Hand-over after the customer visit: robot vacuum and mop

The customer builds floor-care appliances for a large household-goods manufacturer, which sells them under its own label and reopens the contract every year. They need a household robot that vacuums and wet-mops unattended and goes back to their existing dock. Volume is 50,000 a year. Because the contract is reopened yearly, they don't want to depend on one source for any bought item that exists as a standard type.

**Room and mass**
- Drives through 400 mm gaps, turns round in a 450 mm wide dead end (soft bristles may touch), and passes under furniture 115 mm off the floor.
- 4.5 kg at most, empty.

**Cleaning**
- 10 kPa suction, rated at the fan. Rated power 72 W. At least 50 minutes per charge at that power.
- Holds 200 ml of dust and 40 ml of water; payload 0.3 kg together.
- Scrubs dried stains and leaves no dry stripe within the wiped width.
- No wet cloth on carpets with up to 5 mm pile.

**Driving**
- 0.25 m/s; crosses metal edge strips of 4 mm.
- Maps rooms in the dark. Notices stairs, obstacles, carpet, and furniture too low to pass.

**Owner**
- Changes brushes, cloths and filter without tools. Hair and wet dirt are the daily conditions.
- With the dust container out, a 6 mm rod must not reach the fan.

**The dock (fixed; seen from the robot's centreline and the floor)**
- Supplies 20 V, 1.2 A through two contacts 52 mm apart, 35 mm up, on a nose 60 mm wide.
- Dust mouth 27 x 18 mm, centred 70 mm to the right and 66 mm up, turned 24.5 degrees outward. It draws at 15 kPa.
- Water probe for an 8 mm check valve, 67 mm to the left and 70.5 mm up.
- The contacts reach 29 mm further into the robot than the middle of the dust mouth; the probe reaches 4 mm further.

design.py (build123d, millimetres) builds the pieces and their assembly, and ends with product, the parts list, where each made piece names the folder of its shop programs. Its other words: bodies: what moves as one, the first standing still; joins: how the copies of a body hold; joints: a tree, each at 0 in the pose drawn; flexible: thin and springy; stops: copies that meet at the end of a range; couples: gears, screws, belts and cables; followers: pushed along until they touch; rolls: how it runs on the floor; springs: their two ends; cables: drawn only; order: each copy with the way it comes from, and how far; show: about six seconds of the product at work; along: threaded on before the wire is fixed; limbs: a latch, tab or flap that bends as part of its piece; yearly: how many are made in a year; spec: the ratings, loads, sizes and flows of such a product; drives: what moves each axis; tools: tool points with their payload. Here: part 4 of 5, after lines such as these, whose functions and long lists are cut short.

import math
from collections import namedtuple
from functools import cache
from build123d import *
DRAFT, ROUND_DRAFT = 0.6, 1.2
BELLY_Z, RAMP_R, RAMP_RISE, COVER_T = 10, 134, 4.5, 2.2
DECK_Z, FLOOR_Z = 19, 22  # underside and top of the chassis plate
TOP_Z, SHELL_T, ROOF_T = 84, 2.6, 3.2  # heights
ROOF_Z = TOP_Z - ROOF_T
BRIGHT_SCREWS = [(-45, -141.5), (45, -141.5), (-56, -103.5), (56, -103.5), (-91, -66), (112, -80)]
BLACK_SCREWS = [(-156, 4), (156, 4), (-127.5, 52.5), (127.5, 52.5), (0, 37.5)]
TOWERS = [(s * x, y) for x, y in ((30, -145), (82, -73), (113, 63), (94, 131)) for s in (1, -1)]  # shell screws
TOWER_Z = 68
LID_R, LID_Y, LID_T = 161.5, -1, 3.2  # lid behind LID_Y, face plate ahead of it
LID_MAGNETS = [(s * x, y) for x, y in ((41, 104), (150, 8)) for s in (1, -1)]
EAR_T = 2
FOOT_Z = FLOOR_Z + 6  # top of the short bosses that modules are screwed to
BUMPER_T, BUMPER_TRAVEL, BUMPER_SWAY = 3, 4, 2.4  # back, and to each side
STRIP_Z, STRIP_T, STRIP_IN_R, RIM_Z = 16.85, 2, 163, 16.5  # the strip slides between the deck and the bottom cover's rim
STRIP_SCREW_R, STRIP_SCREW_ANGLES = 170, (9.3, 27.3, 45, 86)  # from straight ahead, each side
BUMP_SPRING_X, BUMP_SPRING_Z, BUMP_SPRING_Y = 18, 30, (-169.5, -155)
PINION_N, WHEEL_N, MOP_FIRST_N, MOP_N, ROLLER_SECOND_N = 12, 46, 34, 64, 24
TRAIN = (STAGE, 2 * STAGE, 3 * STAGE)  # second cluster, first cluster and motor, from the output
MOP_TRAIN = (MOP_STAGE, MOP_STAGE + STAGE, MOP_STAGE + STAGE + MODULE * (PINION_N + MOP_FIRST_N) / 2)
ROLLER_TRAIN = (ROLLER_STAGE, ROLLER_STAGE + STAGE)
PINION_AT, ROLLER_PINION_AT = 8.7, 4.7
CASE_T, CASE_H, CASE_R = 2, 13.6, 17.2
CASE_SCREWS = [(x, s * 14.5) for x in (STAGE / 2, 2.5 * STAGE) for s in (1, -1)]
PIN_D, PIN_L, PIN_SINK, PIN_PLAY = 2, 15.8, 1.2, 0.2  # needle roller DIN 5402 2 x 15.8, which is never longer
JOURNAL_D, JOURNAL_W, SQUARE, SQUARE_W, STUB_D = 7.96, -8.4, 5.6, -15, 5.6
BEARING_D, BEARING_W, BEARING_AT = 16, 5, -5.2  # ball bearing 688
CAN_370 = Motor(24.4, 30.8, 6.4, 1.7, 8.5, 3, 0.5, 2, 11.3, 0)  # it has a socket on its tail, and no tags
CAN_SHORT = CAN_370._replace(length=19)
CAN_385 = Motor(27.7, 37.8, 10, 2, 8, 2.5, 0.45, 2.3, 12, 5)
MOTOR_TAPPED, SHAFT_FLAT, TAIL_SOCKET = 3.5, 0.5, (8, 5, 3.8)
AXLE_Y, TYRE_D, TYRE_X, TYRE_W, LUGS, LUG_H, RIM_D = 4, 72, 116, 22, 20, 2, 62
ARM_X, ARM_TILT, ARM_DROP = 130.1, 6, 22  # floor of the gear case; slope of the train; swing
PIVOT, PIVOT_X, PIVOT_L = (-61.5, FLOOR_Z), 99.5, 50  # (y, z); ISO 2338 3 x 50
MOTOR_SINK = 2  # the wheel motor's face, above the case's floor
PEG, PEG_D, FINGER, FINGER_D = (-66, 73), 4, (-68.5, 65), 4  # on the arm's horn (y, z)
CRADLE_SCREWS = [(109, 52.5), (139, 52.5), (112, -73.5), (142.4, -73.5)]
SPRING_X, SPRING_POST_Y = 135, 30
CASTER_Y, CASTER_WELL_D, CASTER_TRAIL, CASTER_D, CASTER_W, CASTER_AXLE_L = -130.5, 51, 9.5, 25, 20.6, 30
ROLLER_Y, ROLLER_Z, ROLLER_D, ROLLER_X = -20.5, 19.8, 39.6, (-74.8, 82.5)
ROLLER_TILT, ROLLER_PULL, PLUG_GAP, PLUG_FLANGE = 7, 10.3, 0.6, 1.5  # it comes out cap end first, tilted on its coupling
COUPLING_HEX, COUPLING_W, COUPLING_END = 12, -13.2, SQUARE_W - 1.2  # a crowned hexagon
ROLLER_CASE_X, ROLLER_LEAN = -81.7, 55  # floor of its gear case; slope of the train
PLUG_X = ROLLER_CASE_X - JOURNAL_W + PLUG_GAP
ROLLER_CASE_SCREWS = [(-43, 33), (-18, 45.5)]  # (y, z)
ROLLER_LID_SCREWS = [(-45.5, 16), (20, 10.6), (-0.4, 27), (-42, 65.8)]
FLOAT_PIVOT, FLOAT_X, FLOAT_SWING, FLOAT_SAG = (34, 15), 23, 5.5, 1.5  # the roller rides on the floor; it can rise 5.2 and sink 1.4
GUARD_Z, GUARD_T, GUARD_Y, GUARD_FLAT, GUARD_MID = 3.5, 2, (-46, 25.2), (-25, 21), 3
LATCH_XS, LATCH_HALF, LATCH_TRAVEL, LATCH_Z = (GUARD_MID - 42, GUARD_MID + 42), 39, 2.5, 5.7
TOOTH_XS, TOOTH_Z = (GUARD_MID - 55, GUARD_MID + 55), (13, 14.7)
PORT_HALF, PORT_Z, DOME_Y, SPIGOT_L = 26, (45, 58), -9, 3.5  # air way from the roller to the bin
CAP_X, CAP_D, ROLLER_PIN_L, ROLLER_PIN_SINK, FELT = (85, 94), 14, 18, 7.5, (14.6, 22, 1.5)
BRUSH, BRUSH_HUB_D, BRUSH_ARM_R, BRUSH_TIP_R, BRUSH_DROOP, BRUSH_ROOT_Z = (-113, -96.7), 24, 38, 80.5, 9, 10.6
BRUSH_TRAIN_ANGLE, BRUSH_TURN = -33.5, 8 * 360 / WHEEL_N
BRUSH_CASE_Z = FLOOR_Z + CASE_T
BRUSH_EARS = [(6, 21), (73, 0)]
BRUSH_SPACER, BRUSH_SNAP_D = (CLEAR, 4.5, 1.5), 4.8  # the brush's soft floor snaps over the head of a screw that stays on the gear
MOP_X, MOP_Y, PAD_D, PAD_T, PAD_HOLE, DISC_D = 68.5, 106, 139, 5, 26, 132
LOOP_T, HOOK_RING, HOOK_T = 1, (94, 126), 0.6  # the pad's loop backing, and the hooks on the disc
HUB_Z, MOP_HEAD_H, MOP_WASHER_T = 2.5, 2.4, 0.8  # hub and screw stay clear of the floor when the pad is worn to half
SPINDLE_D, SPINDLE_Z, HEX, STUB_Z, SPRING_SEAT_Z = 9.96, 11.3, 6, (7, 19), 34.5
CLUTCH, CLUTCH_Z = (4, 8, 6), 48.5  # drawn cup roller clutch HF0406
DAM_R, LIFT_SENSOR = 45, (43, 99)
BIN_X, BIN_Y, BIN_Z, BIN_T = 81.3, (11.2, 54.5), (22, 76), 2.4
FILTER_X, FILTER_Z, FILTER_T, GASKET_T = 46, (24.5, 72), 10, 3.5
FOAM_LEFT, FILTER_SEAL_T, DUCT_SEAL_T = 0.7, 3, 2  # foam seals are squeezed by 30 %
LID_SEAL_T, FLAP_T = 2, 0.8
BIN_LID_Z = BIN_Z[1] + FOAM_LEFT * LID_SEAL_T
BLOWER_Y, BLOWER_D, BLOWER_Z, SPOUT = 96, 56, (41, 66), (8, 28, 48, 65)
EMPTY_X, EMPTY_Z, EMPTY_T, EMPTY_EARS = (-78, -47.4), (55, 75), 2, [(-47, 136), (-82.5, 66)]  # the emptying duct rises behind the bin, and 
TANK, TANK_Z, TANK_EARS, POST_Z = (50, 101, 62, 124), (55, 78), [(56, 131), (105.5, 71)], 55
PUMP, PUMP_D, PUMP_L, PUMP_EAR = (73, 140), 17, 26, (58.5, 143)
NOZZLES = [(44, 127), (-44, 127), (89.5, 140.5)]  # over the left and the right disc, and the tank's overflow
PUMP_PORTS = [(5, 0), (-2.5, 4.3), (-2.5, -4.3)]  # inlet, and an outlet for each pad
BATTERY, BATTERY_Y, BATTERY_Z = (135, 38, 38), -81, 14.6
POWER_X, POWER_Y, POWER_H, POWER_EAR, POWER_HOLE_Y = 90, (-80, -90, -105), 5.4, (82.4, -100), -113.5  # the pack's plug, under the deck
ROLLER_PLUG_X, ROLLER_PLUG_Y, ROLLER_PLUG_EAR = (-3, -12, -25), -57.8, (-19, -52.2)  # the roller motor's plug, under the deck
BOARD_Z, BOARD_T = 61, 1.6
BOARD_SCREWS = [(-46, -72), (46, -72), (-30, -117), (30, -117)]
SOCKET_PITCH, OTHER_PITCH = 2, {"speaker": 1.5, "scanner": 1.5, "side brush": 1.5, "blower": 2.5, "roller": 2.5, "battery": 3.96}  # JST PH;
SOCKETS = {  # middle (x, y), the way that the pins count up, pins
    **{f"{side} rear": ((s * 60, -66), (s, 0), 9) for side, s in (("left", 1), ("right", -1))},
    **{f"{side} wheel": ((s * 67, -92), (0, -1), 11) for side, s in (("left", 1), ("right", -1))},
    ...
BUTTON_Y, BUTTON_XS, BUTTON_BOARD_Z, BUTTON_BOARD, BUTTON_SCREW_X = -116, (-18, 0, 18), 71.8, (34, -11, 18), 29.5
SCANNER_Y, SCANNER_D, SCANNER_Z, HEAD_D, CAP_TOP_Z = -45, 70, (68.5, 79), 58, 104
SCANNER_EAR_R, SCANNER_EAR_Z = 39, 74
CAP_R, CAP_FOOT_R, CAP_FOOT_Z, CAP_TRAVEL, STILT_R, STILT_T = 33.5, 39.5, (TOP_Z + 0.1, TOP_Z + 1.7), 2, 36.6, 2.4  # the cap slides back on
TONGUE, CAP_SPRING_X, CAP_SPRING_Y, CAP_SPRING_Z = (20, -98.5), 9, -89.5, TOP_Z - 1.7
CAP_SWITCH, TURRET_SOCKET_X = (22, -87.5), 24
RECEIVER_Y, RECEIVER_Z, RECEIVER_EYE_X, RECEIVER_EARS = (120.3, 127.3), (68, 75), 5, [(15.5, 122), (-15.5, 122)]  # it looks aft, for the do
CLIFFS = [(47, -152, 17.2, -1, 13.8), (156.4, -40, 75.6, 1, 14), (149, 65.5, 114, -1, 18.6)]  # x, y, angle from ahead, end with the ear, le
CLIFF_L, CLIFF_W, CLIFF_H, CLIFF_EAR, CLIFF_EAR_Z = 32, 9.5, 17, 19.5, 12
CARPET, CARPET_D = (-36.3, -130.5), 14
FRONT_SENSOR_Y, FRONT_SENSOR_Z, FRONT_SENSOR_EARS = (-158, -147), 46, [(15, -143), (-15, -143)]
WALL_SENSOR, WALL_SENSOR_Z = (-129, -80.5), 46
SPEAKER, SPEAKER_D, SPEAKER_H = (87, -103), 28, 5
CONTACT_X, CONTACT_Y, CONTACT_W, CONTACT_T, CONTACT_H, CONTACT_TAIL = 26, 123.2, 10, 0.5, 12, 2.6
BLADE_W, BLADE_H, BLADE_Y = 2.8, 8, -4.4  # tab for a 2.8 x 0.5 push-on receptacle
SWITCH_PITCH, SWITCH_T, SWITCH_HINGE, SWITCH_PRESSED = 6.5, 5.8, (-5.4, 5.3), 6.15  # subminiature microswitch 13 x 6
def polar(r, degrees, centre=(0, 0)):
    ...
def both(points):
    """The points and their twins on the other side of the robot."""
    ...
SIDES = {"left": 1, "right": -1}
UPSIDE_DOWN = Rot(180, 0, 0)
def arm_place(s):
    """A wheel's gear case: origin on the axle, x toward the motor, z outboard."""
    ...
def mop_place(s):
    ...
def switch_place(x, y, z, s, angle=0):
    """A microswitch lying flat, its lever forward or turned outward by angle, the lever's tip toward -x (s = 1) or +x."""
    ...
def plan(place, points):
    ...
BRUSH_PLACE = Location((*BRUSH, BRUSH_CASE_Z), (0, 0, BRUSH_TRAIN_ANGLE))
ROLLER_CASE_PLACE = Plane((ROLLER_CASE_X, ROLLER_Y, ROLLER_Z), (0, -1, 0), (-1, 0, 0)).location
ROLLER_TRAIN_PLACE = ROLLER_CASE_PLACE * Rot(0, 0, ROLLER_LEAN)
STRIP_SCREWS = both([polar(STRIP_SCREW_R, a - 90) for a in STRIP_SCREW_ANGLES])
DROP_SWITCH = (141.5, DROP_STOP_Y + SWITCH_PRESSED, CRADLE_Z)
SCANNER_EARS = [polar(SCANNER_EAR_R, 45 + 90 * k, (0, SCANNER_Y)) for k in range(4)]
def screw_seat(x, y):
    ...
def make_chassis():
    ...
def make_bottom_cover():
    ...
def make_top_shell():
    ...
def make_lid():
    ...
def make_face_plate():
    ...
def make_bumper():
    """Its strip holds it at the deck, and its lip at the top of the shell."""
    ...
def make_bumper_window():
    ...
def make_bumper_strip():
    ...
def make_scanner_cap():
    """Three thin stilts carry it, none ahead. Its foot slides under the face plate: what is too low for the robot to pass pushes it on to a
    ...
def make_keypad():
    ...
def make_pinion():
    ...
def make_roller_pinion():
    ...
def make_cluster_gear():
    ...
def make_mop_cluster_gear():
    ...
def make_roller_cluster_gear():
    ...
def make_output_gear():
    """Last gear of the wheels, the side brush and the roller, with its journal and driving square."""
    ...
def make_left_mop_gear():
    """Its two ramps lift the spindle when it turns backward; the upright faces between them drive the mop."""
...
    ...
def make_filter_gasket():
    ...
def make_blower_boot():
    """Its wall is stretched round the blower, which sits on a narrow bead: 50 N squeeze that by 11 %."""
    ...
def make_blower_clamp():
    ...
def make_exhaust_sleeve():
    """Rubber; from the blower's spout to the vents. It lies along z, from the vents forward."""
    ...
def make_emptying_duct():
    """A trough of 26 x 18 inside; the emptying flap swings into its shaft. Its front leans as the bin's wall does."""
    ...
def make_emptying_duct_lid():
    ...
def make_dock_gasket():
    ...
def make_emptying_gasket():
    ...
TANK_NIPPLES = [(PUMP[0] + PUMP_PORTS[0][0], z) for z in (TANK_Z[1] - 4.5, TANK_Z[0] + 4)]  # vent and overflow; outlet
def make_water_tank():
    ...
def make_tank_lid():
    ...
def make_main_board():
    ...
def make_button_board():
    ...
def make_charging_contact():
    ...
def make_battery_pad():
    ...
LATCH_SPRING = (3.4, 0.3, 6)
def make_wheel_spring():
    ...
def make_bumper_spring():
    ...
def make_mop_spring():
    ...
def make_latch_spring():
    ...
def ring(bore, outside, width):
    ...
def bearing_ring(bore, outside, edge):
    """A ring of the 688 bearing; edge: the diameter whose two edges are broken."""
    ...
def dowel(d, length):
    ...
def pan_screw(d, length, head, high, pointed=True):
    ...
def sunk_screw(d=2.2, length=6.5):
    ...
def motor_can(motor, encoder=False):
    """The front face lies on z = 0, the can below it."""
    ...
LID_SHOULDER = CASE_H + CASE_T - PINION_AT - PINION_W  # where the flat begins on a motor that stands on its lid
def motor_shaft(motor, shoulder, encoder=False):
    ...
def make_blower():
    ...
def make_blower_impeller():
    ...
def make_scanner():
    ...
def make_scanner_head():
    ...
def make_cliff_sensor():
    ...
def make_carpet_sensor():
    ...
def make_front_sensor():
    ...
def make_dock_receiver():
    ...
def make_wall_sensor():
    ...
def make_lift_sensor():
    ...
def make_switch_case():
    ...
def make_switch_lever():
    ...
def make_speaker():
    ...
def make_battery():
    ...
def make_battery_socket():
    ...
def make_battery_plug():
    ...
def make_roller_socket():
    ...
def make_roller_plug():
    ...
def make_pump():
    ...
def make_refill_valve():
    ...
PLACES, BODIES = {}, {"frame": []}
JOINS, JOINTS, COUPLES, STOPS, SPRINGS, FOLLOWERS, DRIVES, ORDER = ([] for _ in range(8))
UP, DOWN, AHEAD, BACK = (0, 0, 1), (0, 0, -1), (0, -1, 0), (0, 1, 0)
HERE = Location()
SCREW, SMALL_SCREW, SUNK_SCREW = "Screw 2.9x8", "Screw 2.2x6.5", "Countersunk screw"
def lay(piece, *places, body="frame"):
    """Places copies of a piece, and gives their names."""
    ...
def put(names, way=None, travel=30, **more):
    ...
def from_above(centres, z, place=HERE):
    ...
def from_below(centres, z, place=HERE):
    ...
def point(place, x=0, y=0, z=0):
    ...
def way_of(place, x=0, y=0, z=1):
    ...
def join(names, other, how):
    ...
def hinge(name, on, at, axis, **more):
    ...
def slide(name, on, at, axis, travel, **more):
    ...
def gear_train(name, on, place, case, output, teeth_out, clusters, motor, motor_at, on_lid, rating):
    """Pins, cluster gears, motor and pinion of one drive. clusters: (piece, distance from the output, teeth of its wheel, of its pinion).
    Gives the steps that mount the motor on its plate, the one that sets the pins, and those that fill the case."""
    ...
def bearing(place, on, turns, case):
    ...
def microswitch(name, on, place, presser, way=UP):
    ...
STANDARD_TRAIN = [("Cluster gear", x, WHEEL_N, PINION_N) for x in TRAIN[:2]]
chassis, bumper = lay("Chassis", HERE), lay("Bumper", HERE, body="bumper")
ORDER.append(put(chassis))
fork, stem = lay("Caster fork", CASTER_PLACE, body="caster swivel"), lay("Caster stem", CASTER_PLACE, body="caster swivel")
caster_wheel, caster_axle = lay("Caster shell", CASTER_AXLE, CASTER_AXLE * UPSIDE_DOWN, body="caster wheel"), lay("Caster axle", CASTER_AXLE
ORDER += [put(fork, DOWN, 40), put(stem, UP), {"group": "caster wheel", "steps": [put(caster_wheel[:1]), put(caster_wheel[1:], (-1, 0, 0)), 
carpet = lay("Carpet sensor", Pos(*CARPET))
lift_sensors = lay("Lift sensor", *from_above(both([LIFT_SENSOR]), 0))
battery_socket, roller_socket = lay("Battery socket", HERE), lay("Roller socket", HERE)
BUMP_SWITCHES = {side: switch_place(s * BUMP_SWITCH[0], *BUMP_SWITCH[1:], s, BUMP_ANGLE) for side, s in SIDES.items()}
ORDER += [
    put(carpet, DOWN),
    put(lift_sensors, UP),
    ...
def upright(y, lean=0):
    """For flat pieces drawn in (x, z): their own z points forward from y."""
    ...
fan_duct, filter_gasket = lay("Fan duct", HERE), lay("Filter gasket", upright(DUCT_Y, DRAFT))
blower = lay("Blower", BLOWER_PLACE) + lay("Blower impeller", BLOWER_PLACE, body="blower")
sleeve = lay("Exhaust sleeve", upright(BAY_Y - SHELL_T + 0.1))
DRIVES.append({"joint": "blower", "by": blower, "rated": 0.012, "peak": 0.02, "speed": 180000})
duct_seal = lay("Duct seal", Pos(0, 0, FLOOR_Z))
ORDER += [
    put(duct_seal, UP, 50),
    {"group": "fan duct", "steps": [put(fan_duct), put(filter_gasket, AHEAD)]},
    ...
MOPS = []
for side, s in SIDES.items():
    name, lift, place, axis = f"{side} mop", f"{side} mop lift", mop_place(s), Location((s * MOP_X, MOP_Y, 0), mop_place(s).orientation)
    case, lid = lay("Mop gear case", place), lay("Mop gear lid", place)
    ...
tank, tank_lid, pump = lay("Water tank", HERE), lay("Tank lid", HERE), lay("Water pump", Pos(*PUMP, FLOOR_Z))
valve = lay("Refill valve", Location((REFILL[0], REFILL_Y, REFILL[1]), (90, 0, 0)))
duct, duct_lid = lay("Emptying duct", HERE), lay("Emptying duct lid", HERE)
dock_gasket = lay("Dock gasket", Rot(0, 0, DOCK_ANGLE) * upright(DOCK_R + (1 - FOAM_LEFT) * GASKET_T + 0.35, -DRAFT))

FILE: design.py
join(dock_gasket, duct, "glue")
ORDER += [
    {"group": "emptying duct", "steps": [put(duct), put(duct_lid, UP), put(dock_gasket, BACK)]},
    put(["@emptying duct"], UP, 60),
    put(pump, UP, 40),
    put(lay(SCREW, Pos(*PUMP_EAR, FOOT_Z + EAR_T)), UP, 40),
    {"group": "tank", "steps": [put(tank), put(tank_lid, UP), put(valve, BACK)]},
    put(["@tank"], UP),
    put(lay(SCREW, *from_above(EMPTY_EARS + TANK_EARS, POST_Z + EAR_T)), UP),
]

# side brush drive: short 24 mm motor, 56:1
case, lid = lay("Brush gear case", BRUSH_PLACE), lay("Brush gear lid", BRUSH_PLACE)
BRUSH_AXIS = Location((*BRUSH, 0), (0, 0, BRUSH_TRAIN_ANGLE + BRUSH_TURN))
gear = lay("Output gear", BRUSH_AXIS * Pos(0, 0, BRUSH_CASE_Z), body="side brush")
mount, pins, filling = gear_train("side brush", "frame", BRUSH_PLACE, case, gear, WHEEL_N, STANDARD_TRAIN, "Brush motor", Pos(TRAIN[2], 0, CASE_H + CASE_T) * UPSIDE_DOWN, True, {"rated": 0.05, "peak": 0.25, "speed": 780})
bush = lay("Brush bush", BRUSH_PLACE * Pos(0, 0, JOURNAL_W + 0.2))
join(bush, case, "press")
brush, tufts = lay("Side brush", BRUSH_AXIS, body="side brush"), lay("Bristle tuft", *[BRUSH_AXIS * t for t in TUFT_PLACES], body="side brush")
join(tufts, brush, "overmould")
BRUSH_NECK = BRUSH_AXIS * Pos(0, 0, BRUSH_CASE_Z + SQUARE_W - BRUSH_SPACER[2])
brush_spacer, brush_screw = lay("Brush spacer", BRUSH_NECK, body="side brush"), lay(SCREW, BRUSH_NECK * UPSIDE_DOWN, body="side brush")
join(brush, brush_screw, "snap")  # its owner pulls it off by hand
ORDER += [
    {"group": "brush lid", "steps": [put(lid), *mount]},
    {"group": "brush drive", "steps": [put(case), put(bush, DOWN), pins, put(gear, UP, 35), *filling, put(["@brush lid"], UP), put(lay(SUNK_SCREW, *from_above(CASE_SCREWS, CASE_H + CASE_T, BRUSH_PLACE)), UP)]},
    put(["@brush drive"], UP, 60),
    put(lay(SCREW, *from_above(plan(BRUSH_PLACE, BRUSH_EARS), FOOT_Z + EAR_T)), UP, 50),
    *[microswitch(f"{side} bumper switch", "frame", place, bumper) for side, place in BUMP_SWITCHES.items()],
]

# wheel modules: 370 motor with encoder, 56:1
DROP_SWITCHES = {side: switch_place(s * DROP_SWITCH[0], *DROP_SWITCH[1:], s) for side, s in SIDES.items()}
for side, s in SIDES.items():
    name, arm_name, place = f"{side} wheel", f"{side} wheel arm", arm_place(s)
    outboard, inboard = (s, 0, 0), (-s, 0, 0)
    arm, lid = lay(f"{side.title()} wheel arm", place, body=arm_name), lay("Wheel arm lid", place, body=arm_name)
    cradle = lay(f"{side.title()} wheel cradle", HERE)
    hinge(arm_name, "frame", (s * TYRE_X, *PIVOT), (-1, 0, 0), range=[0, ARM_DROP], holds_by="load", lifted=True)
    STOPS += [{"joint": arm_name, "at": at, "between": arm + cradle} for at in (0, ARM_DROP)]
    gear, hub, tyre = (lay(piece, place, body=name) for piece in ("Output gear", "Wheel hub", "Tyre"))
    mount, pins, filling = gear_train(name, arm_name, place, arm, gear, WHEEL_N, STANDARD_TRAIN, "Wheel motor", Pos(TRAIN[2], 0, MOTOR_SINK), False, {"rated": 0.14, "peak": 0.5, "speed": 480})
    join(tyre, hub, "overmould")
    pivot = lay("Pivot pin", Location((s * PIVOT_X, *PIVOT), (0, s * 90, 0)), body=arm_name)
    join(pivot, arm, "overmould")
    hook = (s * SPRING_X, PEG[0] + PEG_D / 2, PEG[1])
    coil = lay("Wheel spring", Location(hook, (-90, 0, 0)))
    SPRINGS.append({"copy": coil[0], "from": [arm_name, list(hook)], "to": ["frame", [s * SPRING_X, SPRING_POST_Y, PEG[1]]]})
    ORDER += [
        {"group": f"{name} tyre", "steps": [put(hub), put(tyre, inboard)]},
        {"group": f"{name} drive", "steps": [put(arm), put(pivot, outboard, 55), *mount, bearing(place, arm_name, name, arm), pins, put(gear, outboard, 35), *filling, put(lid, outboard),
                                             put(lay(SUNK_SCREW, *from_above(CASE_SCREWS, CASE_H + CASE_T, place), body=arm_name), outboard), put([f"@{name} tyre"], inboard),
                                             put(lay(SCREW, place * Pos(0, 0, SQUARE_W - EAR_T) * UPSIDE_DOWN, body=name), inboard)]},
        put([f"@{name} drive"], UP, 85),
        put(cradle, UP, 65),
        put(lay(SCREW, *from_above([(s * x, y) for x, y in CRADLE_SCREWS], FOOT_Z + EAR_T)), UP, 55),
        microswitch(f"{side} drop switch", "frame", DROP_SWITCHES[side], arm),
        put(coil, UP),
    ]

# main board, then the top shell with all that hangs in it
SCANNER_PLACE = Pos(0, SCANNER_Y, 0)
shell = lay("Top shell", HERE)
scanner = lay("Scanner", SCANNER_PLACE) + lay("Scanner head", SCANNER_PLACE, body="scanner")
hinge("scanner", "frame", point(SCANNER_PLACE, z=SCANNER_Z[1]), UP)
DRIVES.append({"joint": "scanner", "by": scanner, "rated": 0.004, "peak": 0.015, "speed": 1800})
speaker = lay("Speaker", Pos(*SPEAKER, ROOF_Z))
shell_magnets, face_plate = lay("Lid magnet", *from_above(LID_MAGNETS, TOP_Z - 6.2)), lay("Face plate", HERE)
join(speaker + shell_magnets + face_plate, shell, "glue")
cap, seats = lay("Scanner cap", HERE, body="scanner cap"), [(s * CAP_SPRING_X, CAP_SPRING_Y, CAP_SPRING_Z) for s in (1, -1)]
coils = lay("Latch spring", *[Location(at, (-90, 0, 0)) for at in seats])  # the guard's latches have the same
SPRINGS += [{"copy": c, "from": ["scanner cap", [x, y, z]], "to": ["frame", [x, y + LATCH_SPRING[2], z]]} for c, (x, y, z) in zip(coils, seats)]
slide("scanner cap", "frame", (0, SCANNER_Y, sum(CAP_FOOT_Z) / 2), BACK, CAP_TRAVEL)
STOPS += [{"joint": "scanner cap", "at": at, "between": cap + face_plate} for at in (0, CAP_TRAVEL)]
CAP_SWITCH_PLACE = switch_place(*CAP_SWITCH, ROOF_Z - SWITCH_T, 1)
cap_switch = microswitch("cap switch", "frame", CAP_SWITCH_PLACE, cap, DOWN)
join(cap_switch["put"][:1], shell, "glue")  # its two pegs take the push
ORDER += [
    put(lay("Main board", Pos(0, 0, BOARD_Z)), UP),
    put(lay(SCREW, *from_above(BOARD_SCREWS, BOARD_Z + BOARD_T)), UP),
    {"group": "top", "steps": [
        put(shell), put(shell_magnets, UP), put(coils, UP), put(cap, UP), put(face_plate, UP), put(speaker, DOWN, 65), cap_switch,
        put(scanner, DOWN, 85), put(lay(SCREW, *from_below(SCANNER_EARS, SCANNER_EAR_Z - EAR_T)), DOWN, 65),
        put(lay("Keypad", Pos(0, BUTTON_Y, 0)), DOWN, 65), put(lay("Button board", Pos(0, BUTTON_Y, BUTTON_BOARD_Z)), DOWN, 65),
        put(lay(SMALL_SCREW, *from_below(both([(BUTTON_SCREW_X, BUTTON_Y)]), BUTTON_BOARD_Z)), DOWN, 65)]},
    put(["@top"], UP, 70),
    put(lay(SCREW, *from_below(TOWERS, TOWER_Z - EAR_T)), DOWN, 80),
]

# bumper
window, strip = lay("Bumper window", HERE, body="bumper"), lay("Bumper strip", HERE, body="bumper")
coils = lay("Bumper spring", *[Location((s * BUMP_SPRING_X, BUMP_SPRING_Y[0], BUMP_SPRING_Z), (-90, 0, 0)) for s in (1, -1)])
SPRINGS += [{"copy": c, "from": ["bumper", [s * BUMP_SPRING_X, BUMP_SPRING_Y[0], BUMP_SPRING_Z]], "to": ["frame", [s * BUMP_SPRING_X, BUMP_SPRING_Y[1], BUMP_SPRING_Z]]} for c, s in zip(coils, (1, -1))]
slide("bumper", "frame", (0, -STRIP_SCREW_R, STRIP_Z + STRIP_T / 2), BACK, BUMPER_TRAVEL)  # a knock from the side also sways it in its V-slots
STOPS += [{"joint": "bumper", "at": at, "between": strip + chassis} for at in (0, BUMPER_TRAVEL)]
join(window, bumper, "glue")
ORDER += [put(coils, AHEAD), put(bumper, AHEAD, 190), put(window, AHEAD, 130), put(strip, DOWN), put(lay(SUNK_SCREW, *from_below(STRIP_SCREWS, STRIP_Z), body="bumper"), DOWN)]

# roller module: 385 motor, 7.3:1
FLOAT = "roller float"
housing = lay("Roller housing", HERE, body=FLOAT)
case, lid = lay("Roller gear case", ROLLER_CASE_PLACE, body=FLOAT), lay("Roller gear lid", ROLLER_CASE_PLACE, body=FLOAT)
hinge(FLOAT, "frame", (0, *FLOAT_PIVOT), (-1, 0, 0), range=[-FLOAT_SAG, FLOAT_SWING], holds_by="load", lifted=True)  # the floor carries it, on its fins
BELLOWS_PLACE = upright(BELLOWS_Y, -DRAFT)
bellows = lay("Bellows", BELLOWS_PLACE)
SPRINGS.append({"copy": bellows[0], **{end: [body, point(BELLOWS_PLACE, GUARD_MID, sum(PORT_Z) / 2, z)] for end, body, z in (("from", "frame", 0), ("to", FLOAT, BELLOWS_L))}})
gear = lay("Output gear", ROLLER_TRAIN_PLACE, body="roller")
mount, pins, filling = gear_train("roller", FLOAT, ROLLER_TRAIN_PLACE, case, gear, WHEEL_N, [("Roller cluster gear", ROLLER_TRAIN[0], WHEEL_N, ROLLER_SECOND_N)], "Roller motor", Pos(ROLLER_TRAIN[1], 0, -CASE_T), False, {"rated": 0.055, "peak": 0.22, "speed": 7200})


def on_roller(x, way=1):
    """On the roller's axis at x; the piece's z points to +x, or to -x."""
    return ROLLER_TRAIN_PLACE * Pos(0, 0, ROLLER_CASE_X - x) * (UPSIDE_DOWN if way > 0 else HERE)


LEFT, RIGHT = (1, 0, 0), (-1, 0, 0)
tube, fins = lay("Roller tube", on_roller(ROLLER_X[0]), body="roller"), lay("Roller fins", on_roller(ROLLER_X[0]), body="roller")
drive_plug, idle_plug = lay("Roller drive plug", on_roller(PLUG_X), body="roller"), lay("Roller idle plug", on_roller(ROLLER_X[1], -1), body="roller")
axle = lay("Roller pin", on_roller(ROLLER_X[1] - ROLLER_PIN_SINK), body="roller")
felts = lay("Felt washer", on_roller(PLUG_X - FELT[2]), on_roller(ROLLER_X[1]), body="roller")
CAP_PLACE = Plane((CAP_X[0], ROLLER_Y, ROLLER_Z), (0, 1, 0), (1, 0, 0)).location
cap, bush = lay("Roller cap", CAP_PLACE, body=FLOAT), lay("Roller bush", CAP_PLACE, body=FLOAT)
join(drive_plug + idle_plug, tube, "weld")  # ultrasonic butt joints
join(fins, tube, "overmould")
join(axle, idle_plug, "overmould")
join(bush, cap, "press")
join(felts[:1], drive_plug, "glue")
join(felts[1:], idle_plug, "glue")
battery, battery_pad, cover = lay("Battery", Pos(0, BATTERY_Y, BATTERY_Z)), lay("Battery pad", Pos(0, BATTERY_Y, BELLY_Z + COVER_T)), lay("Bottom cover", HERE)
STOPS += [{"joint": FLOAT, "at": -FLOAT_SAG, "between": housing + cover}, {"joint": FLOAT, "at": FLOAT_SWING, "between": housing + chassis}]
join(battery_pad, cover, "glue")
ORDER += [
    {"group": "roller drive", "steps": [put(case), *mount, bearing(ROLLER_TRAIN_PLACE, FLOAT, "roller", case), pins, put(gear, RIGHT, 35),
                                        put(lay("Roller coupling", ROLLER_TRAIN_PLACE, body="roller"), LEFT), put(lay(SCREW, ROLLER_TRAIN_PLACE * Pos(0, 0, COUPLING_END) * UPSIDE_DOWN, body="roller"), LEFT)]},
    {"group": "roller module", "steps": [
        put(housing), put(["@roller drive"], RIGHT, 45),
        put(lay(SMALL_SCREW, *from_above(on_roller_case(ROLLER_CASE_SCREWS), 0, ROLLER_CASE_PLACE), body=FLOAT), RIGHT), *filling, put(lid, RIGHT),
        put(lay(SUNK_SCREW, *from_above(on_roller_case(ROLLER_LID_SCREWS), CASE_H + CASE_T, ROLLER_CASE_PLACE), body=FLOAT), RIGHT)]},
    put(["@roller module"], DOWN, 75),
    put(lay("Roller plug", HERE), path=[[6, 0, 0], [0, 0, -20]]),
    put(battery, DOWN, 60),
    put(lay("Battery plug", HERE), path=[[0, 6, 0], [0, 0, -20]]),
    {"group": "bottom cover", "steps": [put(cover), put(battery_pad, UP)]},
    put(["@bottom cover"], DOWN),
    *[put(lay(piece, *[Pos(x, y, screw_seat(x, y)) * UPSIDE_DOWN for x, y in at]), DOWN) for piece, at in (("Bright screw", BRIGHT_SCREWS), ("Black screw", BLACK_SCREWS))],
    {"group": "roller cap", "steps": [put(cap), put(bush, RIGHT)]},
    {"group": "idle plug", "steps": [put(axle), put(idle_plug, RIGHT)]},
    {"group": "roller", "steps": [put(tube), put(fins, RIGHT, 165), put(drive_plug, RIGHT), put(["@idle plug"], LEFT), put(felts[:1], RIGHT), put(felts[1:], LEFT), put(["@roller cap"], LEFT)]},
    put(["@roller"], turn={"at": point(ROLLER_CASE_PLACE, z=COUPLING_W), "axis": list(BACK), "angle": ROLLER_TILT}, path=[point(Rot(0, ROLLER_TILT, 0), ROLLER_PULL), [0, 0, -45]]),  # as its owner changes it
]

# roller guard
guard, lip, latch_cover = (lay(piece, HERE, body=FLOAT) for piece in ("Roller guard", "Guard lip", "Latch cover"))
latches, coils = [], []
for side, x in zip(("right", "left"), LATCH_XS):
    name, z = f"{side} latch", LATCH_Z + 3.3
    latches += lay("Latch", Pos(x, 0, 0), body=name)
    coils += lay("Latch spring", Location((x, 1.2, z), (-90, 0, 0)), body=FLOAT)
    slide(name, FLOAT, (x, 13, LATCH_Z), AHEAD, LATCH_TRAVEL)
    SPRINGS.append({"copy": coils[-1], "from": [FLOAT, [x, 1.2, z]], "to": [name, [x, 1.2 + LATCH_SPRING[2], z]]})
join(lip, guard, "glue")
join(latch_cover, guard, "weld")
ORDER += [
    {"group": "guard", "steps": [put(guard), put(lip, DOWN), put(latches, UP), put(coils, UP), put(latch_cover, UP)]},
    put(["@guard"], turn={"at": [0, GUARD_Y[0] - 0.3, TOOTH_Z[0]], "axis": list(RIGHT), "angle": 7}, path=[[0, 2.6, -0.2], [0, 0, -20]]),  # teeth first, then swung up till the latches click
    put(brush_spacer, DOWN),
    put(brush_screw, DOWN),  # as on the wheels, the square carries the torque, and the screw binds in the thread that it forms
    {"group": "side brush", "steps": [put(brush), *[put([t], way_of(BRUSH_AXIS * place)) for t, place in zip(tufts, TUFT_PLACES)]]},
    put(["@side brush"], DOWN),
    *MOPS,
]

# bin and lid
INLET_FLAP_PLACE, OUTLET_FLAP_PLACE = upright(BIN_Y[0] + BIN_T, -DRAFT), upright(BIN_Y[1], DRAFT)
dust_bin, bin_lid = lay("Bin", HERE, body="bin"), lay("Bin lid", HERE, body="bin")
outlet_flap, flap_gasket = lay("Bin flap", OUTLET_FLAP_PLACE, body="bin"), lay("Emptying gasket", upright(BIN_Y[1] + GASKET_T, DRAFT), body="bin")
inlet_flap, lid_seal = lay("Inlet flap", INLET_FLAP_PLACE, body="bin"), lay("Bin lid seal", Pos(0, 0, BIN_LID_Z - LID_SEAL_T), body="bin")
frame, pleats = lay("Filter frame", upright(FRAME_Y, DRAFT), body="bin"), lay("Filter pleats", upright(FRAME_Y, DRAFT), body="bin")
filter_seal = lay("Filter seal", upright(FRAME_Y + FILTER_SEAL_T, DRAFT), body="bin")
lid, lid_magnets = lay("Lid", HERE, body="lid"), lay("Lid magnet", *from_above(LID_MAGNETS, TOP_Z - 3), body="lid")
slide("lid", "frame", (0, LID_R / 2, TOP_Z), UP, 90, loose=True)  # four pairs of magnets hold it down
slide("bin", "frame", (0, sum(BIN_Y) / 2, BIN_Z[1]), UP, 70, comes_out=True, after={"lid": 90}, holds_by="hand")  # in use its gaskets grip it and the lid's ribs keep it down
join(inlet_flap + outlet_flap + bin_lid, dust_bin, "snap")
join(lid_seal, bin_lid, "glue")
STOPS.append({"joint": "bin", "at": 0, "between": dust_bin + chassis})
join(flap_gasket, dust_bin, "glue")
join(pleats + filter_seal, frame, "glue")
join(lid_magnets, lid, "glue")
ORDER += [
    {"group": "filter", "steps": [put(frame), put(pleats, AHEAD), put(filter_seal, BACK)]},
    {"group": "bin lid", "steps": [put(bin_lid), put(lid_seal, DOWN)]},
    {"group": "bin", "steps": [put(dust_bin), put(inlet_flap, path=[[0, 5, 0], [0, 0, 40]]), put(outlet_flap, BACK), put(flap_gasket, BACK), put(["@filter"], UP, 60), put(["@bin lid"], UP)]},
    put(bellows, path=[[0, BELLOWS_L + 2, 0], [0, 0, 60]]),
    put(["@bin"], UP, 70),
    {"group": "lid", "steps": [put(lid), put(lid_magnets, DOWN)]},
    put(["@lid"], UP),
]


# ================================================================ cables and tubes
CABLES = []  # their clips and ties are left out
BOARD_TOP_Z, LOFT_Z, ROOF_RUN_Z = BOARD_Z + BOARD_T, 74, 79  # cables cross the board at LOFT_Z, and run aft just under the roof
RED, BLACK, GREY, SILICONE = "red rubber", "black rubber", "grey rubber", "white rubber"


def lead(d, finish, *corners, to="frame"):
    """A cable along straight runs, each corner rounded to 3.4 diameters. If it ends on a body that moves, its last bend hangs free."""
    points = [Vector(c) for c in corners]
    ways = [(b - a).normalized() for a, b in zip(points, points[1:])]
    through = [(points[0], ways[0])]
    for corner, u, v in zip(points[1:], ways, ways[1:]):
        reach = 3.4 * d * math.tan(math.radians(u.get_angle(v)) / 2)
        through += [(corner - u * reach, u), (corner + v * reach, v)]
    through = [["frame", *pair] for pair in (through if to == "frame" else through[:-2])] + [[to, points[-1], ways[-1]]]
    CABLES.append({"d": d, "finish": finish, "through": [[body, [round(v, 2) for v in at], [round(v, 3) for v in way]] for body, at, way in through]})


def plug(socket, pin=None, z=LOFT_Z):
    """From a pin of one of the main board's sockets, or from its middle, straight up to z."""
    (x, y), (u, v), pins = SOCKETS[socket]
    along = 0 if pin is None else (pin - (pins + 1) / 2) * OTHER_PITCH.get(socket, SOCKET_PITCH)
    return [(x + u * along, y + v * along, height) for height in (BOARD_TOP_Z, z)]


def twin(d, finishes, socket, pin, z, *corners, ends, to="frame"):
    """Two wires side by side, from the pins on either side of pin. At the last corner they part, each for the corners of its own end."""
    points = [Vector(c) for c in (*plug(socket, pin, z), *corners)]
    ways = [(b - a).normalized() for a, b in zip(points, points[1:])]
    aside, shifts = Vector(*SOCKETS[socket][1]) * (d / 2 + 0.03), []
    for u, v in zip(ways, ways[1:]):
        shifts.append(aside - u * (aside.dot(v) / (1 + u.dot(v))))
        aside = shifts[-1] - v * shifts[-1].dot(v)
    for s, finish, end in zip((-1, 1), finishes, ends):
        lead(d, finish, plug(socket, pin + s / 2)[0], *[p + shift * s for p, shift in zip(points[1:], [*shifts, aside])], *end, to=to)


def tail_pins(place, motor, side=0):
    """The two pins of the socket on a motor's tail: on its end, or on one side."""
    _, wide, high = TAIL_SOCKET
    return [Vector(point(place, x, side * wide / 2, -motor.length - (high / 2 if side else high))) for x in (-1, 1)]


def switch_pins(place, y, z=0):
    """The two pins of a microswitch's socket, y behind its pegs and z above its middle."""
    return [Vector(point(place, x, -y, SWITCH_T / 2)) + (0, 0, z) for x in (-4, -2)]


POWER, SIGNAL = (RED, BLACK), (GREY, GREY)
for side, s in SIDES.items():
    def at(*points):
        return [(s * x, y, z) for x, y, z in points]

    def lane(x, y, z):
        """Aft from the board and along the bin well, to y behind it; on the right it crosses over the emptying duct."""
        way = ((x, 10, ROOF_RUN_Z), (x, 50, z), (x, y, z), (x - 45, y + 4, z)) if s > 0 else ((x, y, ROOF_RUN_Z), (x - 45, y + 4, ROOF_RUN_Z))
        return at((x, -6, ROOF_RUN_Z), *way)

    blade = (CONTACT_X, CONTACT_Y + BLADE_Y + CONTACT_T / 2)
    lead(1.4, RED if s > 0 else BLACK, *plug(f"{side} rear", 1, ROOF_RUN_Z), *lane(87.5, 74.5, 43), *at((41, 106, 43), (36, 116, 43), (*blade, 43), (*blade, FOOT_Z + BLADE_H)))
    lead(1.4, GREY, *plug(f"{side} rear", 3, ROOF_RUN_Z), *lane(90, 77, 48), *at((*LIFT_SENSOR, 48), (*LIFT_SENSOR, FOOT_Z - 2)))  # lift sensor
    lead(1.4, GREY, *plug(f"{side} rear", 6, ROOF_RUN_Z), *at((95, -6, ROOF_RUN_Z), (95, 54, ROOF_RUN_Z - 12), (CLIFFS[2][0] - 12, 54, 60), (*CLIFFS[2][:2], 52), (*CLIFFS[2][:2], CLIFFS[2][4] + CLIFF_H)))
    pins = tail_pins(mop_place(s) * Pos(MOP_TRAIN[2], 0, CASE_H + CASE_T) * UPSIDE_DOWN, CAN_370, s)
    twin(1.1, POWER, f"{side} rear", 8.5, ROOF_RUN_Z, *at((98, -6, ROOF_RUN_Z), (98, 46, ROOF_RUN_Z), (114, 73, pins[0].Z)), ends=[[p] for p in pins])  # mop motor
    twin(1.3, (RED, GREY), f"{side} wheel", 2.5, LOFT_Z, *at((99.2, -86, LOFT_Z), (99.2, -76, 58), (99.2, -80, 42.6)), ends=[at((99.2, -58.3, z)) for z in (43.6, 41.6)], to=f"{side} wheel arm")  # motor, encoder
    twin(0.8, SIGNAL, f"{side} wheel", 7.5, LOFT_Z + 3, *at((104, -86, LOFT_Z + 3), (116, -78, LOFT_Z), (116, -62, 65), (116, DROP_SWITCH[1] + 12.1, 65), (130, DROP_SWITCH[1] + 12.1, 65)), ends=[[p + (0, back, 0), p] for p, back in zip(switch_pins(DROP_SWITCHES[side], 5), (7.6, 6.6))])
    lead(1.4, GREY, *plug(f"{side} wheel", 10, LOFT_Z - 3), *at((104, -96, LOFT_Z - 3), (120, -84, LOFT_Z - 3), (120, -62, 63.2), (120, -29, 63.2), (CLIFFS[1][0] - 2, -29, 63.2), (*CLIFFS[1][:2], 48), (*CLIFFS[1][:2], CLIFFS[1][4] + CLIFF_H)))
    lead(1.4, GREY, *plug(f"{side} front", 2, LOFT_Z - 2), *at((43, -144, LOFT_Z - 2), (49, -150.9, 52), (49, -150.9, CLIFFS[0][4] + CLIFF_H)))
    twin(0.8, SIGNAL, f"{side} front", 4.5, LOFT_Z - 2, *at((45.5, -139.5, LOFT_Z - 2), (45.5, -139.5, 56)), ends=[[p + (0, 0, 7), p] for p in switch_pins(BUMP_SWITCHES[side], 3.5, 2)[::-1]])
for k, d, finish in ((1, 1.8, RED), (0, 1, GREY), (-1, 1.8, BLACK)):  # battery: plus, thermistor and minus, from the pack to its plug, and from the socket to the board
    x, y, z = POWER_X + 3 * k, BATTERY_Y + 12.5 + 2.5 * k, DECK_Z - POWER_H / 2
    mouth = Vector(plug("battery", 2 + k, BOARD_TOP_Z + 2)[1])
    lead(d, finish, (BATTERY[0] / 2, y, z), (x, y, z), (x, POWER_Y[0], z))
    lead(d, finish, mouth, (x, mouth.Y, mouth.Z), (x, POWER_HOLE_Y, 42), (x, POWER_HOLE_Y, z), (x, POWER_Y[2], z))
BLOWER_RUN = [(-59, -66, 76), (-64.5, -57, ROOF_RUN_Z), (-92.6, -6, ROOF_RUN_Z), (-92.6, 82, ROOF_RUN_Z), (-44, 86, ROOF_RUN_Z), (-26, BLOWER_Y, 73.5), (-19, BLOWER_Y, 73.5)]
twin(1.5, POWER, "blower", 2.5, 76, *BLOWER_RUN, ends=[[(-13, BLOWER_Y + k, 73.5)] for k in (-1, 1)])  # its two signal cores run with them
z = ROOF_RUN_Z - 1.3
lead(1.2, GREY, *plug("receiver", z=z), (-87.5, -6, z), (-87.5, 64, z), (-20, 68, z), (0, 100, z - 1.3), (0, RECEIVER_Y[0], z - 1.3))
z, (x0, _, x2) = DECK_Z - POWER_H / 2, ROLLER_PLUG_X  # roller motor: from the board to the socket under the deck, and from its plug to the motor
twin(1.4, POWER, "roller", 1.5, 77, (-36, -55.6, 77), (-36, -55.6, z), (x2 - 5, ROLLER_PLUG_Y + 0.8, z), ends=[[(x2, ROLLER_PLUG_Y + 1.25 * k, z - 0.8 * k)] for k in (1, -1)])
for k, finish in zip((1, -1), POWER):
    tag = Vector(point(ROLLER_TRAIN_PLACE, ROLLER_TRAIN[1], k * (CAN_385.d / 2 - 3.25), -CASE_T - CAN_385.length - CAN_385.tags))
    lead(1.4, finish, (x0, ROLLER_PLUG_Y - 1.25 * k, z), (8 + 2 * k, -54, z), (8 + 2 * k, -54, tag.Z), (-12, tag.Y - 2, tag.Z), tag, to=FLOAT)
twin(1, POWER, "pump", 1.5, 76, (59, -60, 76), (92.5, -6, 76), (92.5, 10, 76), (92.5, 50, 51), (92.5, 104, 51), (83.2, 124, 51), (83.2, PUMP[1], 51), ends=[[(x, PUMP[1], FLOOR_Z + 15)] for x in (82.5, 83.9)])
# each lead to the top shell has a loop, so that the shell can be raised to plug it in
z = SCANNER_Z[0] + 5.5
twin(1.3, (RED, GREY), "scanner", 3, z, (44, -124, z), (54.3, -124, z), (54.3, -86, z), (44, -74, z), (44, SCANNER_Y - 22, z), ends=[[(x, SCANNER_Y - 18, z)] for x in (44.8, 43.2)])  # supply, data
twin(0.9, POWER, "speaker", 1.5, ROOF_Z - 4, *[(x, y, ROOF_Z - 4) for x, y in ((66, -102), (66, -128), (SPEAKER[0], -128), (SPEAKER[0], -118))], ends=[[(*polar(8, a, SPEAKER), ROOF_Z - 4)] for a in (250, 290)])
z, y = BUTTON_BOARD_Z + BOARD_T + 1.6, BUTTON_Y + BUTTON_BOARD[2]
twin(1.2, (RED, GREY), "buttons", 3.5, 72.5, (-48, -92.5, 72.5), (-48, -83.5, z), (0, -83.5, z), (0, y + 2, z), ends=[[(0, y - 1, z + h)] for h in (-0.65, 0.65)])  # supply, keys
for pin in switch_pins(CAP_SWITCH_PLACE, 3.3, -2):
    x = pin.X + TURRET_SOCKET_X - CAP_SWITCH[0] - 3
    lead(0.8, GREY, pin, (pin.X, pin.Y, z - 3), (x, y + 8, z - 3), (x, y + 2.5, z), (x, y - 1, z))
pins = tail_pins(BRUSH_PLACE * Pos(TRAIN[2], 0, CASE_H + CASE_T) * UPSIDE_DOWN, CAN_SHORT)
twin(1, POWER, "side brush", 4.5, 70, (-63, -110, 70), ends=[[(p.X, p.Y, 70), p] for p in pins])
lead(1.4, GREY, *plug("side brush", 2, 76), (-76, -106, 76), (-104, -110, 59), (-120.5, -101.5, 59), (-131.5, -86.8, WALL_SENSOR_Z + 13))
lead(1.8, GREY, *plug("camera"), (0, FRONT_SENSOR_Y[1] - 3, LOFT_Z), (0, FRONT_SENSOR_Y[1] - 3, FRONT_SENSOR_Z + 17))

lead(1.4, GREY, *plug("carpet", z=LOFT_Z - 2), (-22, -141.5, LOFT_Z - 2), (-22, -139, 57), (*CARPET, 46), (*CARPET, FLOOR_Z + 5))
# water: the tank's overflow, tank to pump, pump to the outlet over each disc
PORTS, PORT_TOP_Z = [(PUMP[0] + x, PUMP[1] + y) for x, y in PUMP_PORTS], FLOOR_Z + PUMP_L
x, z = TANK_NIPPLES[0]
lead(3, SILICONE, (x, TANK[3] + 5, z), (x, NOZZLES[2][1], z), (*NOZZLES[2], 56), (*NOZZLES[2], FLOOR_Z + 6))
lead(3, SILICONE, (PORTS[0][0], TANK[3] + 5, TANK_NIPPLES[1][1]), (*PORTS[0], TANK_NIPPLES[1][1]), (*PORTS[0], PORT_TOP_Z))
lead(3, SILICONE, (*PORTS[2], PORT_TOP_Z), (*PORTS[2], 62.5), (*NOZZLES[0], 62.5), (*NOZZLES[0], FLOOR_Z + 6))
lead(3, SILICONE, (*PORTS[1], PORT_TOP_Z), (*PORTS[1], 62.5), (50, 143, 62.5), (45, 134, 70), (36, 114, 72.8), (-36, 114, 72.8), (*NOZZLES[1], 56), (*NOZZLES[1], FLOOR_Z + 6))


def copies(name, piece):
    return [place * piece for place in PLACES[name]]


if __name__ == "__main__":
    assembly = Compound(children=[
        *copies("Chassis", make_chassis()),  # Chassis
        *copies("Bottom cover", make_bottom_cover()),  # Bottom cover
        *copies("Top shell", make_top_shell()),  # Top shell
        *copies("Lid", make_lid()),  # Lid
        *copies("Face plate", make_face_plate()),  # Face plate
        *copies("Bumper", make_bumper()),  # Bumper
        *copies("Bumper window", make_bumper_window()),  # Bumper window
        *copies("Bumper strip", make_bumper_strip()),  # Bumper strip
        *copies("Scanner cap", make_scanner_cap()),  # Scanner cap
        *copies("Keypad", make_keypad()),  # Keypad
        *copies("Pinion", make_pinion()),  # Pinion
        *copies("Roller pinion", make_roller_pinion()),  # Roller pinion
        *copies("Cluster gear", make_cluster_gear()),  # Cluster gear
        *copies("Mop cluster gear", make_mop_cluster_gear()),  # Mop cluster gear
        *copies("Roller cluster gear", make_roller_cluster_gear()),  # Roller cluster gear
        *copies("Output gear", make_output_gear()),  # Output gear
        *copies("Left mop gear", make_left_mop_gear()),  # Left mop gear
        *copies("Right mop gear", make_right_mop_gear()),  # Right mop gear
        *copies("Left wheel arm", make_left_wheel_arm()),  # Left wheel arm
        *copies("Right wheel arm", make_right_wheel_arm()),  # Right wheel arm
        *copies("Wheel arm lid", make_wheel_arm_lid()),  # Wheel arm lid
        *copies("Left wheel cradle", make_left_wheel_cradle()),  # Left wheel cradle
        *copies("Right wheel cradle", make_right_wheel_cradle()),  # Right wheel cradle
        *copies("Wheel hub", make_wheel_hub()),  # Wheel hub
        *copies("Tyre", make_tyre()),  # Tyre
        *copies("Wheel spring", make_wheel_spring()),  # Wheel spring
        *copies("Caster fork", make_caster_fork()),  # Caster fork
        *copies("Caster shell", make_caster_shell()),  # Caster shell
        *copies("Caster stem", make_caster_stem()),  # Caster stem
        *copies("Roller housing", make_roller_housing()),  # Roller housing
        *copies("Roller gear case", make_roller_gear_case()),  # Roller gear case
        *copies("Roller gear lid", make_roller_gear_lid()),  # Roller gear lid
        *copies("Roller guard", make_roller_guard()),  # Roller guard
        *copies("Guard lip", make_guard_lip()),  # Guard lip
        *copies("Latch", make_latch()),  # Latch
        *copies("Latch cover", make_latch_cover()),  # Latch cover
        *copies("Latch spring", make_latch_spring()),  # Latch spring
        *copies("Roller tube", make_roller_tube()),  # Roller tube
        *copies("Roller fins", make_roller_fins()),  # Roller fins
        *copies("Roller drive plug", make_roller_drive_plug()),  # Roller drive plug
        *copies("Roller coupling", make_roller_coupling()),  # Roller coupling
        *copies("Roller idle plug", make_roller_idle_plug()),  # Roller idle plug
        *copies("Roller cap", make_roller_cap()),  # Roller cap
        *copies("Felt washer", make_felt_washer()),  # Felt washer
        *copies("Brush gear case", make_brush_gear_case()),  # Brush gear case
        *copies("Brush gear lid", make_brush_gear_lid()),  # Brush gear lid
        *copies("Side brush", make_side_brush()),  # Side brush
        *copies("Mop gear case", make_mop_gear_case()),  # Mop gear case
        *copies("Mop gear lid", make_mop_gear_lid()),  # Mop gear lid
        *copies("Mop spindle", make_mop_spindle()),  # Mop spindle
        *copies("Mop key", make_mop_key()),  # Mop key
        *copies("Mop spring", make_mop_spring()),  # Mop spring
        *copies("Mop disc", make_mop_disc()),  # Mop disc
        *copies("Mop stub", make_mop_stub()),  # Mop stub
        *copies("Mop pad", make_mop_pad()),  # Mop pad
        *copies("Bin", make_bin()),  # Bin
        *copies("Bin lid", make_bin_lid()),  # Bin lid
        *copies("Bin flap", make_bin_flap()),  # Bin flap
        *copies("Inlet flap", make_inlet_flap()),  # Inlet flap
        *copies("Bin lid seal", make_bin_lid_seal()),  # Bin lid seal
        *copies("Filter frame", make_filter_frame()),  # Filter frame
        *copies("Bellows", make_bellows()),  # Bellows
        *copies("Fan duct", make_fan_duct()),  # Fan duct
        *copies("Filter gasket", make_filter_gasket()),  # Filter gasket
        *copies("Filter seal", make_filter_seal()),  # Filter seal
        *copies("Duct seal", make_duct_seal()),  # Duct seal
        *copies("Blower boot", make_blower_boot()),  # Blower boot
        *copies("Blower clamp", make_blower_clamp()),  # Blower clamp
        *copies("Exhaust sleeve", make_exhaust_sleeve()),  # Exhaust sleeve
        *copies("Emptying duct", make_emptying_duct()),  # Emptying duct
        *copies("Emptying duct lid", make_emptying_duct_lid()),  # Emptying duct lid
        *copies("Dock gasket", make_dock_gasket()),  # Dock gasket
        *copies("Emptying gasket", make_emptying_gasket()),  # Emptying gasket
        *copies("Water tank", make_water_tank()),  # Water tank
        *copies("Tank lid", make_tank_lid()),  # Tank lid
        *copies("Main board", make_main_board()),  # Main board
        *copies("Button board", make_button_board()),  # Button board
        *copies("Charging contact", make_charging_contact()),  # Charging contact
        *copies("Battery pad", make_battery_pad()),  # Battery pad
        *copies("Bumper spring", make_bumper_spring()),  # Bumper spring
        *copies("Wheel motor", motor_can(CAN_370, encoder=True)),  # Wheel motor
        *copies("Wheel motor shaft", motor_shaft(CAN_370, PINION_AT - MOTOR_SINK, encoder=True)),  # Wheel motor shaft
        *copies("Mop motor", motor_can(CAN_370)),  # Mop motor
        *copies("Mop motor shaft", motor_shaft(CAN_370, LID_SHOULDER)),  # Mop motor shaft
        *copies("Brush motor", motor_can(CAN_SHORT)),  # Brush motor
        *copies("Brush motor shaft", motor_shaft(CAN_SHORT, LID_SHOULDER)),  # Brush motor shaft
        *copies("Roller motor", motor_can(CAN_385)),  # Roller motor
        *copies("Roller motor shaft", motor_shaft(CAN_385, ROLLER_PINION_AT + CASE_T)),  # Roller motor shaft
        *copies("Blower", make_blower()),  # Blower
        *copies("Blower impeller", make_blower_impeller()),  # Blower impeller
        *copies("Scanner", make_scanner()),  # Scanner
        *copies("Scanner head", make_scanner_head()),  # Scanner head
        *copies("Battery", make_battery()),  # Battery
        *copies("Battery socket", make_battery_socket()),  # Battery socket
        *copies("Battery plug", make_battery_plug()),  # Battery plug
        *copies("Roller socket", make_roller_socket()),  # Roller socket
        *copies("Roller plug", make_roller_plug()),  # Roller plug
        *copies("Water pump", make_pump()),  # Water pump
        *copies("Refill valve", make_refill_valve()),  # Refill valve
        *copies("Filter pleats", make_filter_pleats()),  # Filter pleats
        *copies("Cliff sensor", make_cliff_sensor()),  # Cliff sensor
        *copies("Carpet sensor", make_carpet_sensor()),  # Carpet sensor
        *copies("Front sensor", make_front_sensor()),  # Front sensor
        *copies("Dock receiver", make_dock_receiver()),  # Dock receiver
        *copies("Wall sensor", make_wall_sensor()),  # Wall sensor
        *copies("Lift sensor", make_lift_sensor()),  # Lift sensor
        *copies("Microswitch", make_switch_case()),  # Microswitch
        *copies("Microswitch lever", make_switch_lever()),  # Microswitch lever
        *copies("Speaker", make_speaker()),  # Speaker
        *copies("Bristle tuft", make_bristle_tuft()),  # Bristle tuft
        *copies("Pad loops", ring(PAD_HOLE, PAD_D, LOOP_T)),  # Pad loops
        *copies("Disc hooks", ring(*HOOK_RING, HOOK_T)),  # Disc hooks
        *copies("Bearing outer ring", bearing_ring(11, BEARING_D, BEARING_D)),  # Bearing outer ring
        *copies("Bearing inner ring", bearing_ring(8, 10.6, 8)),  # Bearing inner ring
        *copies("Brush bush", ring(8.02, 12, 8)),  # Brush bush
        *copies("Mop bush", ring(14.02, 18, 6)),  # Mop bush
        *copies("Roller bush", ring(3.04, 6, 6)),  # Roller bush
        *copies("Mop seal", ring(SPINDLE_D - 0.2, 18, 3)),  # Mop seal
        *copies("Mop clutch", ring(CLUTCH[0] + 0.03, *CLUTCH[1:])),  # Mop clutch
        *copies("Mop magnet", ring(0, 5, 3)),  # Mop magnet
        *copies("Lid magnet", ring(0, 6, 3)),  # Lid magnet
        *copies("Gear pin", dowel(PIN_D, PIN_L)),  # Gear pin
        *copies("Pivot pin", dowel(3, PIVOT_L)),  # Pivot pin
        *copies("Caster axle", dowel(3, CASTER_AXLE_L)),  # Caster axle
        *copies("Roller pin", dowel(3, ROLLER_PIN_L)),  # Roller pin
        *copies("Mop washer", ring(3.2, 13, MOP_WASHER_T)),  # Mop washer
        *copies("Brush spacer", ring(*BRUSH_SPACER)),  # Brush spacer
        *copies("Mop screw", pan_screw(3, 8, 5.6, MOP_HEAD_H, pointed=False)),  # Mop screw
        *copies("Motor screw", pan_screw(3, 5, 5.6, 2.4, pointed=False)),  # Motor screw
        *copies("Roller motor screw", pan_screw(2.5, 5, 5, 2.1, pointed=False)),  # Roller motor screw
        *copies("Screw 2.9x8", pan_screw(2.9, 8, 5.5, 2.4)),  # Screw 2.9x8
        *copies("Bright screw", pan_screw(2.9, 8, 5.5, 2.4)),  # Bright screw
        *copies("Black screw", pan_screw(2.9, 8, 5.5, 2.4)),  # Black screw
        *copies("Screw 2.2x6.5", pan_screw(2.2, 6.5, 4.2, 1.8)),  # Screw 2.2x6.5
        *copies("Countersunk screw", sunk_screw()),  # Countersunk screw
    ])

WHEEL_MOTOR = "brushed DC motor 370 with magnetic encoder, 14.4 V 2 W, 4500 rpm, 3.5 mN m, stall 1 A, suppressed, flatted shaft"
MOP_MOTOR = "brushed DC motor 370, 14.4 V 6 W, 9300 rpm, 4.5 mN m, stall 2 A, suppressed, flatted shaft, 2-way socket"
BRUSH_MOTOR = "brushed DC motor 24.4 x 19, 14.4 V 1.5 W, 7300 rpm, 1.2 mN m, stall 0.5 A, suppressed, flatted shaft, 2-way socket"
ROLLER_MOTOR = "brushed DC motor 385, 14.4 V 11 W, 8800 rpm, 9 mN m, stall 3.5 A, suppressed, flatted shaft, with leads"
BLOWER_UNIT = "brushless suction motor with centrifugal impeller and driver, 14.4 V 45 W, 10 kPa"
SCANNER_UNIT = "360 degree laser scanner with motor and belt, 5 V 2 W"
POWER_UNIT = "latching wire-to-wire connector, 3 ways at 3 mm, 8 A, with mounting ear"
ROLLER_PLUG_UNIT = "latching wire-to-wire connector, 2 ways at 2.5 mm, 4 A, with mounting ear"
SWITCH_UNIT = "lever microswitch 12.8 x 6.5 x 5.8 with 2-way socket, 30 V 0.1 A"
PAD_FASTENER = "hook-and-loop fastener rings: self-adhesive hooks 126 x 94, sew-on loops 139 x 26"


def motor_threads(motor):
    return [{"male": False, "d": motor.screw_d, "pitch": motor.pitch, "from": [0, s * motor.screw_y, 0], "to": [0, s * motor.screw_y, -MOTOR_TAPPED]} for s in (1, -1)]


product = {
    "name": "Robot vacuum and mop",
    "yearly": 50000,
    "pieces": {
        "Chassis": {"folder": "chassis", "material": "PC-ABS V0", "finish": "#1b1b1d plastic"},
        "Bottom cover": {"folder": "bottom_cover", "material": "PC-ABS V0", "finish": "#222224 plastic"},
        "Top shell": {"folder": "top_shell", "material": "ABS", "finish": "#1b1b1d plastic"},
        "Lid": {"folder": "lid", "material": "ABS", "finish": "#1b1b1d plastic"},
        "Face plate": {"folder": "face_plate", "material": "PC-ABS", "finish": "#1b1b1d plastic"},
        "Bumper": {"folder": "bumper", "material": "ABS", "finish": "#1b1b1d plastic"},
        "Bumper window": {"folder": "bumper_window", "material": "PC", "finish": "#0c0608 plastic"},
        "Bumper strip": {"folder": "bumper_strip", "material": "ABS", "finish": "#222224 plastic"},
        "Scanner cap": {"folder": "scanner_cap", "material": "PC", "finish": "#1b1b1d plastic"},
        "Keypad": {"folder": "keypad", "material": "silicone", "finish": "dark grey rubber"},
        "Pinion": {"folder": "pinion", "material": "acetal (POM)", "finish": "white plastic"},
        "Roller pinion": {"folder": "roller_pinion", "material": "acetal (POM)", "finish": "white plastic"},
        "Cluster gear": {"folder": "cluster_gear", "material": "PA6", "finish": "white plastic"},
        "Mop cluster gear": {"folder": "mop_cluster_gear", "material": "PA6", "finish": "white plastic"},
        "Roller cluster gear": {"folder": "roller_cluster_gear", "material": "PA6", "finish": "white plastic"},
        "Output gear": {"folder": "output_gear", "material": "acetal (POM)", "finish": "white plastic"},
        "Left mop gear": {"folder": "left_mop_gear", "material": "acetal (POM)", "finish": "white plastic"},
        "Right mop gear": {"folder": "right_mop_gear", "material": "acetal (POM)", "finish": "white plastic"},
        "Left wheel arm": {"folder": "left_wheel_arm", "material": "PA6-GF30", "finish": "#111112 plastic"},
        "Right wheel arm": {"folder": "right_wheel_arm", "material": "PA6-GF30", "finish": "#111112 plastic"},
        "Wheel arm lid": {"folder": "wheel_arm_lid", "material": "PA6-GF30", "finish": "#111112 plastic"},
        "Left wheel cradle": {"folder": "left_wheel_cradle", "material": "PC-ABS", "finish": "#111112 plastic"},
        "Right wheel cradle": {"folder": "right_wheel_cradle", "material": "PC-ABS", "finish": "#111112 plastic"},
        "Wheel hub": {"folder": "wheel_hub", "material": "ABS", "finish": "#2a2a2d plastic"},
        "Tyre": {"folder": "tyre", "material": "TPE", "finish": "black rubber"},
        "Wheel spring": {"folder": "wheel_spring", "material": "spring steel", "finish": "steel"},
        "Caster fork": {"folder": "caster_fork", "material": "PA6", "finish": "#1b1b1d plastic"},
        "Caster shell": {"folder": "caster_shell", "material": "acetal (POM)", "finish": "#2a2a2d plastic"},
        "Caster stem": {"folder": "caster_stem", "material": "cold-heading steel C10C", "finish": "zinc steel"},
        "Roller housing": {"folder": "roller_housing", "material": "ABS", "finish": "#1b1b1d plastic"},
        "Roller gear case": {"folder": "roller_gear_case", "material": "PA6-GF30", "finish": "#2a2a2d plastic"},
        "Roller gear lid": {"folder": "roller_gear_lid", "material": "PA6-GF30", "finish": "#2a2a2d plastic"},
        "Roller guard": {"folder": "roller_guard", "material": "ABS", "finish": "#2a2a2d plastic"},
        "Guard lip": {"folder": "guard_lip", "material": "rubber EPDM", "finish": "black rubber"},
        "Latch": {"folder": "latch", "material": "acetal (POM)", "finish": "#55535e plastic"},
        "Latch cover": {"folder": "latch_cover", "material": "ABS", "finish": "#2a2a2d plastic"},
        "Latch spring": {"folder": "latch_spring", "material": "stainless steel 304", "finish": "stainless steel"},
        "Roller tube": {"folder": "roller_tube", "material": "ABS", "finish": "#5b6672 plastic"},
        "Roller fins": {"folder": "roller_fins", "material": "TPE", "finish": "#66727f plastic"},
        "Roller drive plug": {"folder": "roller_drive_plug", "material": "ABS", "finish": "#2a2a2d plastic"},
        "Roller coupling": {"folder": "roller_coupling", "material": "acetal (POM)", "finish": "white plastic"},
        "Roller idle plug": {"folder": "roller_idle_plug", "material": "ABS", "finish": "#2a2a2d plastic"},
        "Roller cap": {"folder": "roller_cap", "material": "ABS", "finish": "#2a2a2d plastic"},
        "Felt washer": {"folder": "felt_washer", "material": "felt", "finish": "grey felt"},
        "Brush gear case": {"folder": "brush_gear_case", "material": "PA6-GF30", "finish": "#1b1b1d plastic"},
        "Brush gear lid": {"folder": "brush_gear_lid", "material": "PA6-GF30", "finish": "#1b1b1d plastic"},
        "Side brush": {"folder": "side_brush", "material": "TPU", "finish": "#1b1b1d plastic"},
        "Mop gear case": {"folder": "mop_gear_case", "material": "PA6-GF30", "finish": "#2a2a2d plastic"},
        "Mop gear lid": {"folder": "mop_gear_lid", "material": "PA6-GF30", "finish": "#2a2a2d plastic"},
        "Mop spindle": {"folder": "mop_spindle", "material": "PA6", "finish": "#2a2a2d plastic"},
        "Mop key": {"folder": "mop_key", "material": "bearing steel 100Cr6", "finish": "steel"},
        "Mop spring": {"folder": "mop_spring", "material": "stainless steel 304", "finish": "stainless steel"},
        "Mop disc": {"folder": "mop_disc", "material": "ABS", "finish": "#2a2a2d plastic"},
        "Mop stub": {"folder": "mop_stub", "material": "stainless steel 420", "finish": "stainless steel", "threads": [{"male": False, "d": 3, "pitch": 0.5, "from": [0, 0, STUB_Z[0]], "to": [0, 0, STUB_Z[0] + 7.5]}]},
        "Mop pad": {"folder": "mop_pad", "material": "fabric", "finish": "#b4b4b4 fabric"},
        "Bin": {"folder": "bin", "material": "PC", "finish": "clear"},
        "Bin lid": {"folder": "bin_lid", "material": "ABS", "finish": "#2a2a2d plastic"},
        "Bin flap": {"folder": "bin_flap", "material": "silicone", "finish": "grey rubber"},
        "Inlet flap": {"folder": "inlet_flap", "material": "silicone", "finish": "grey rubber"},
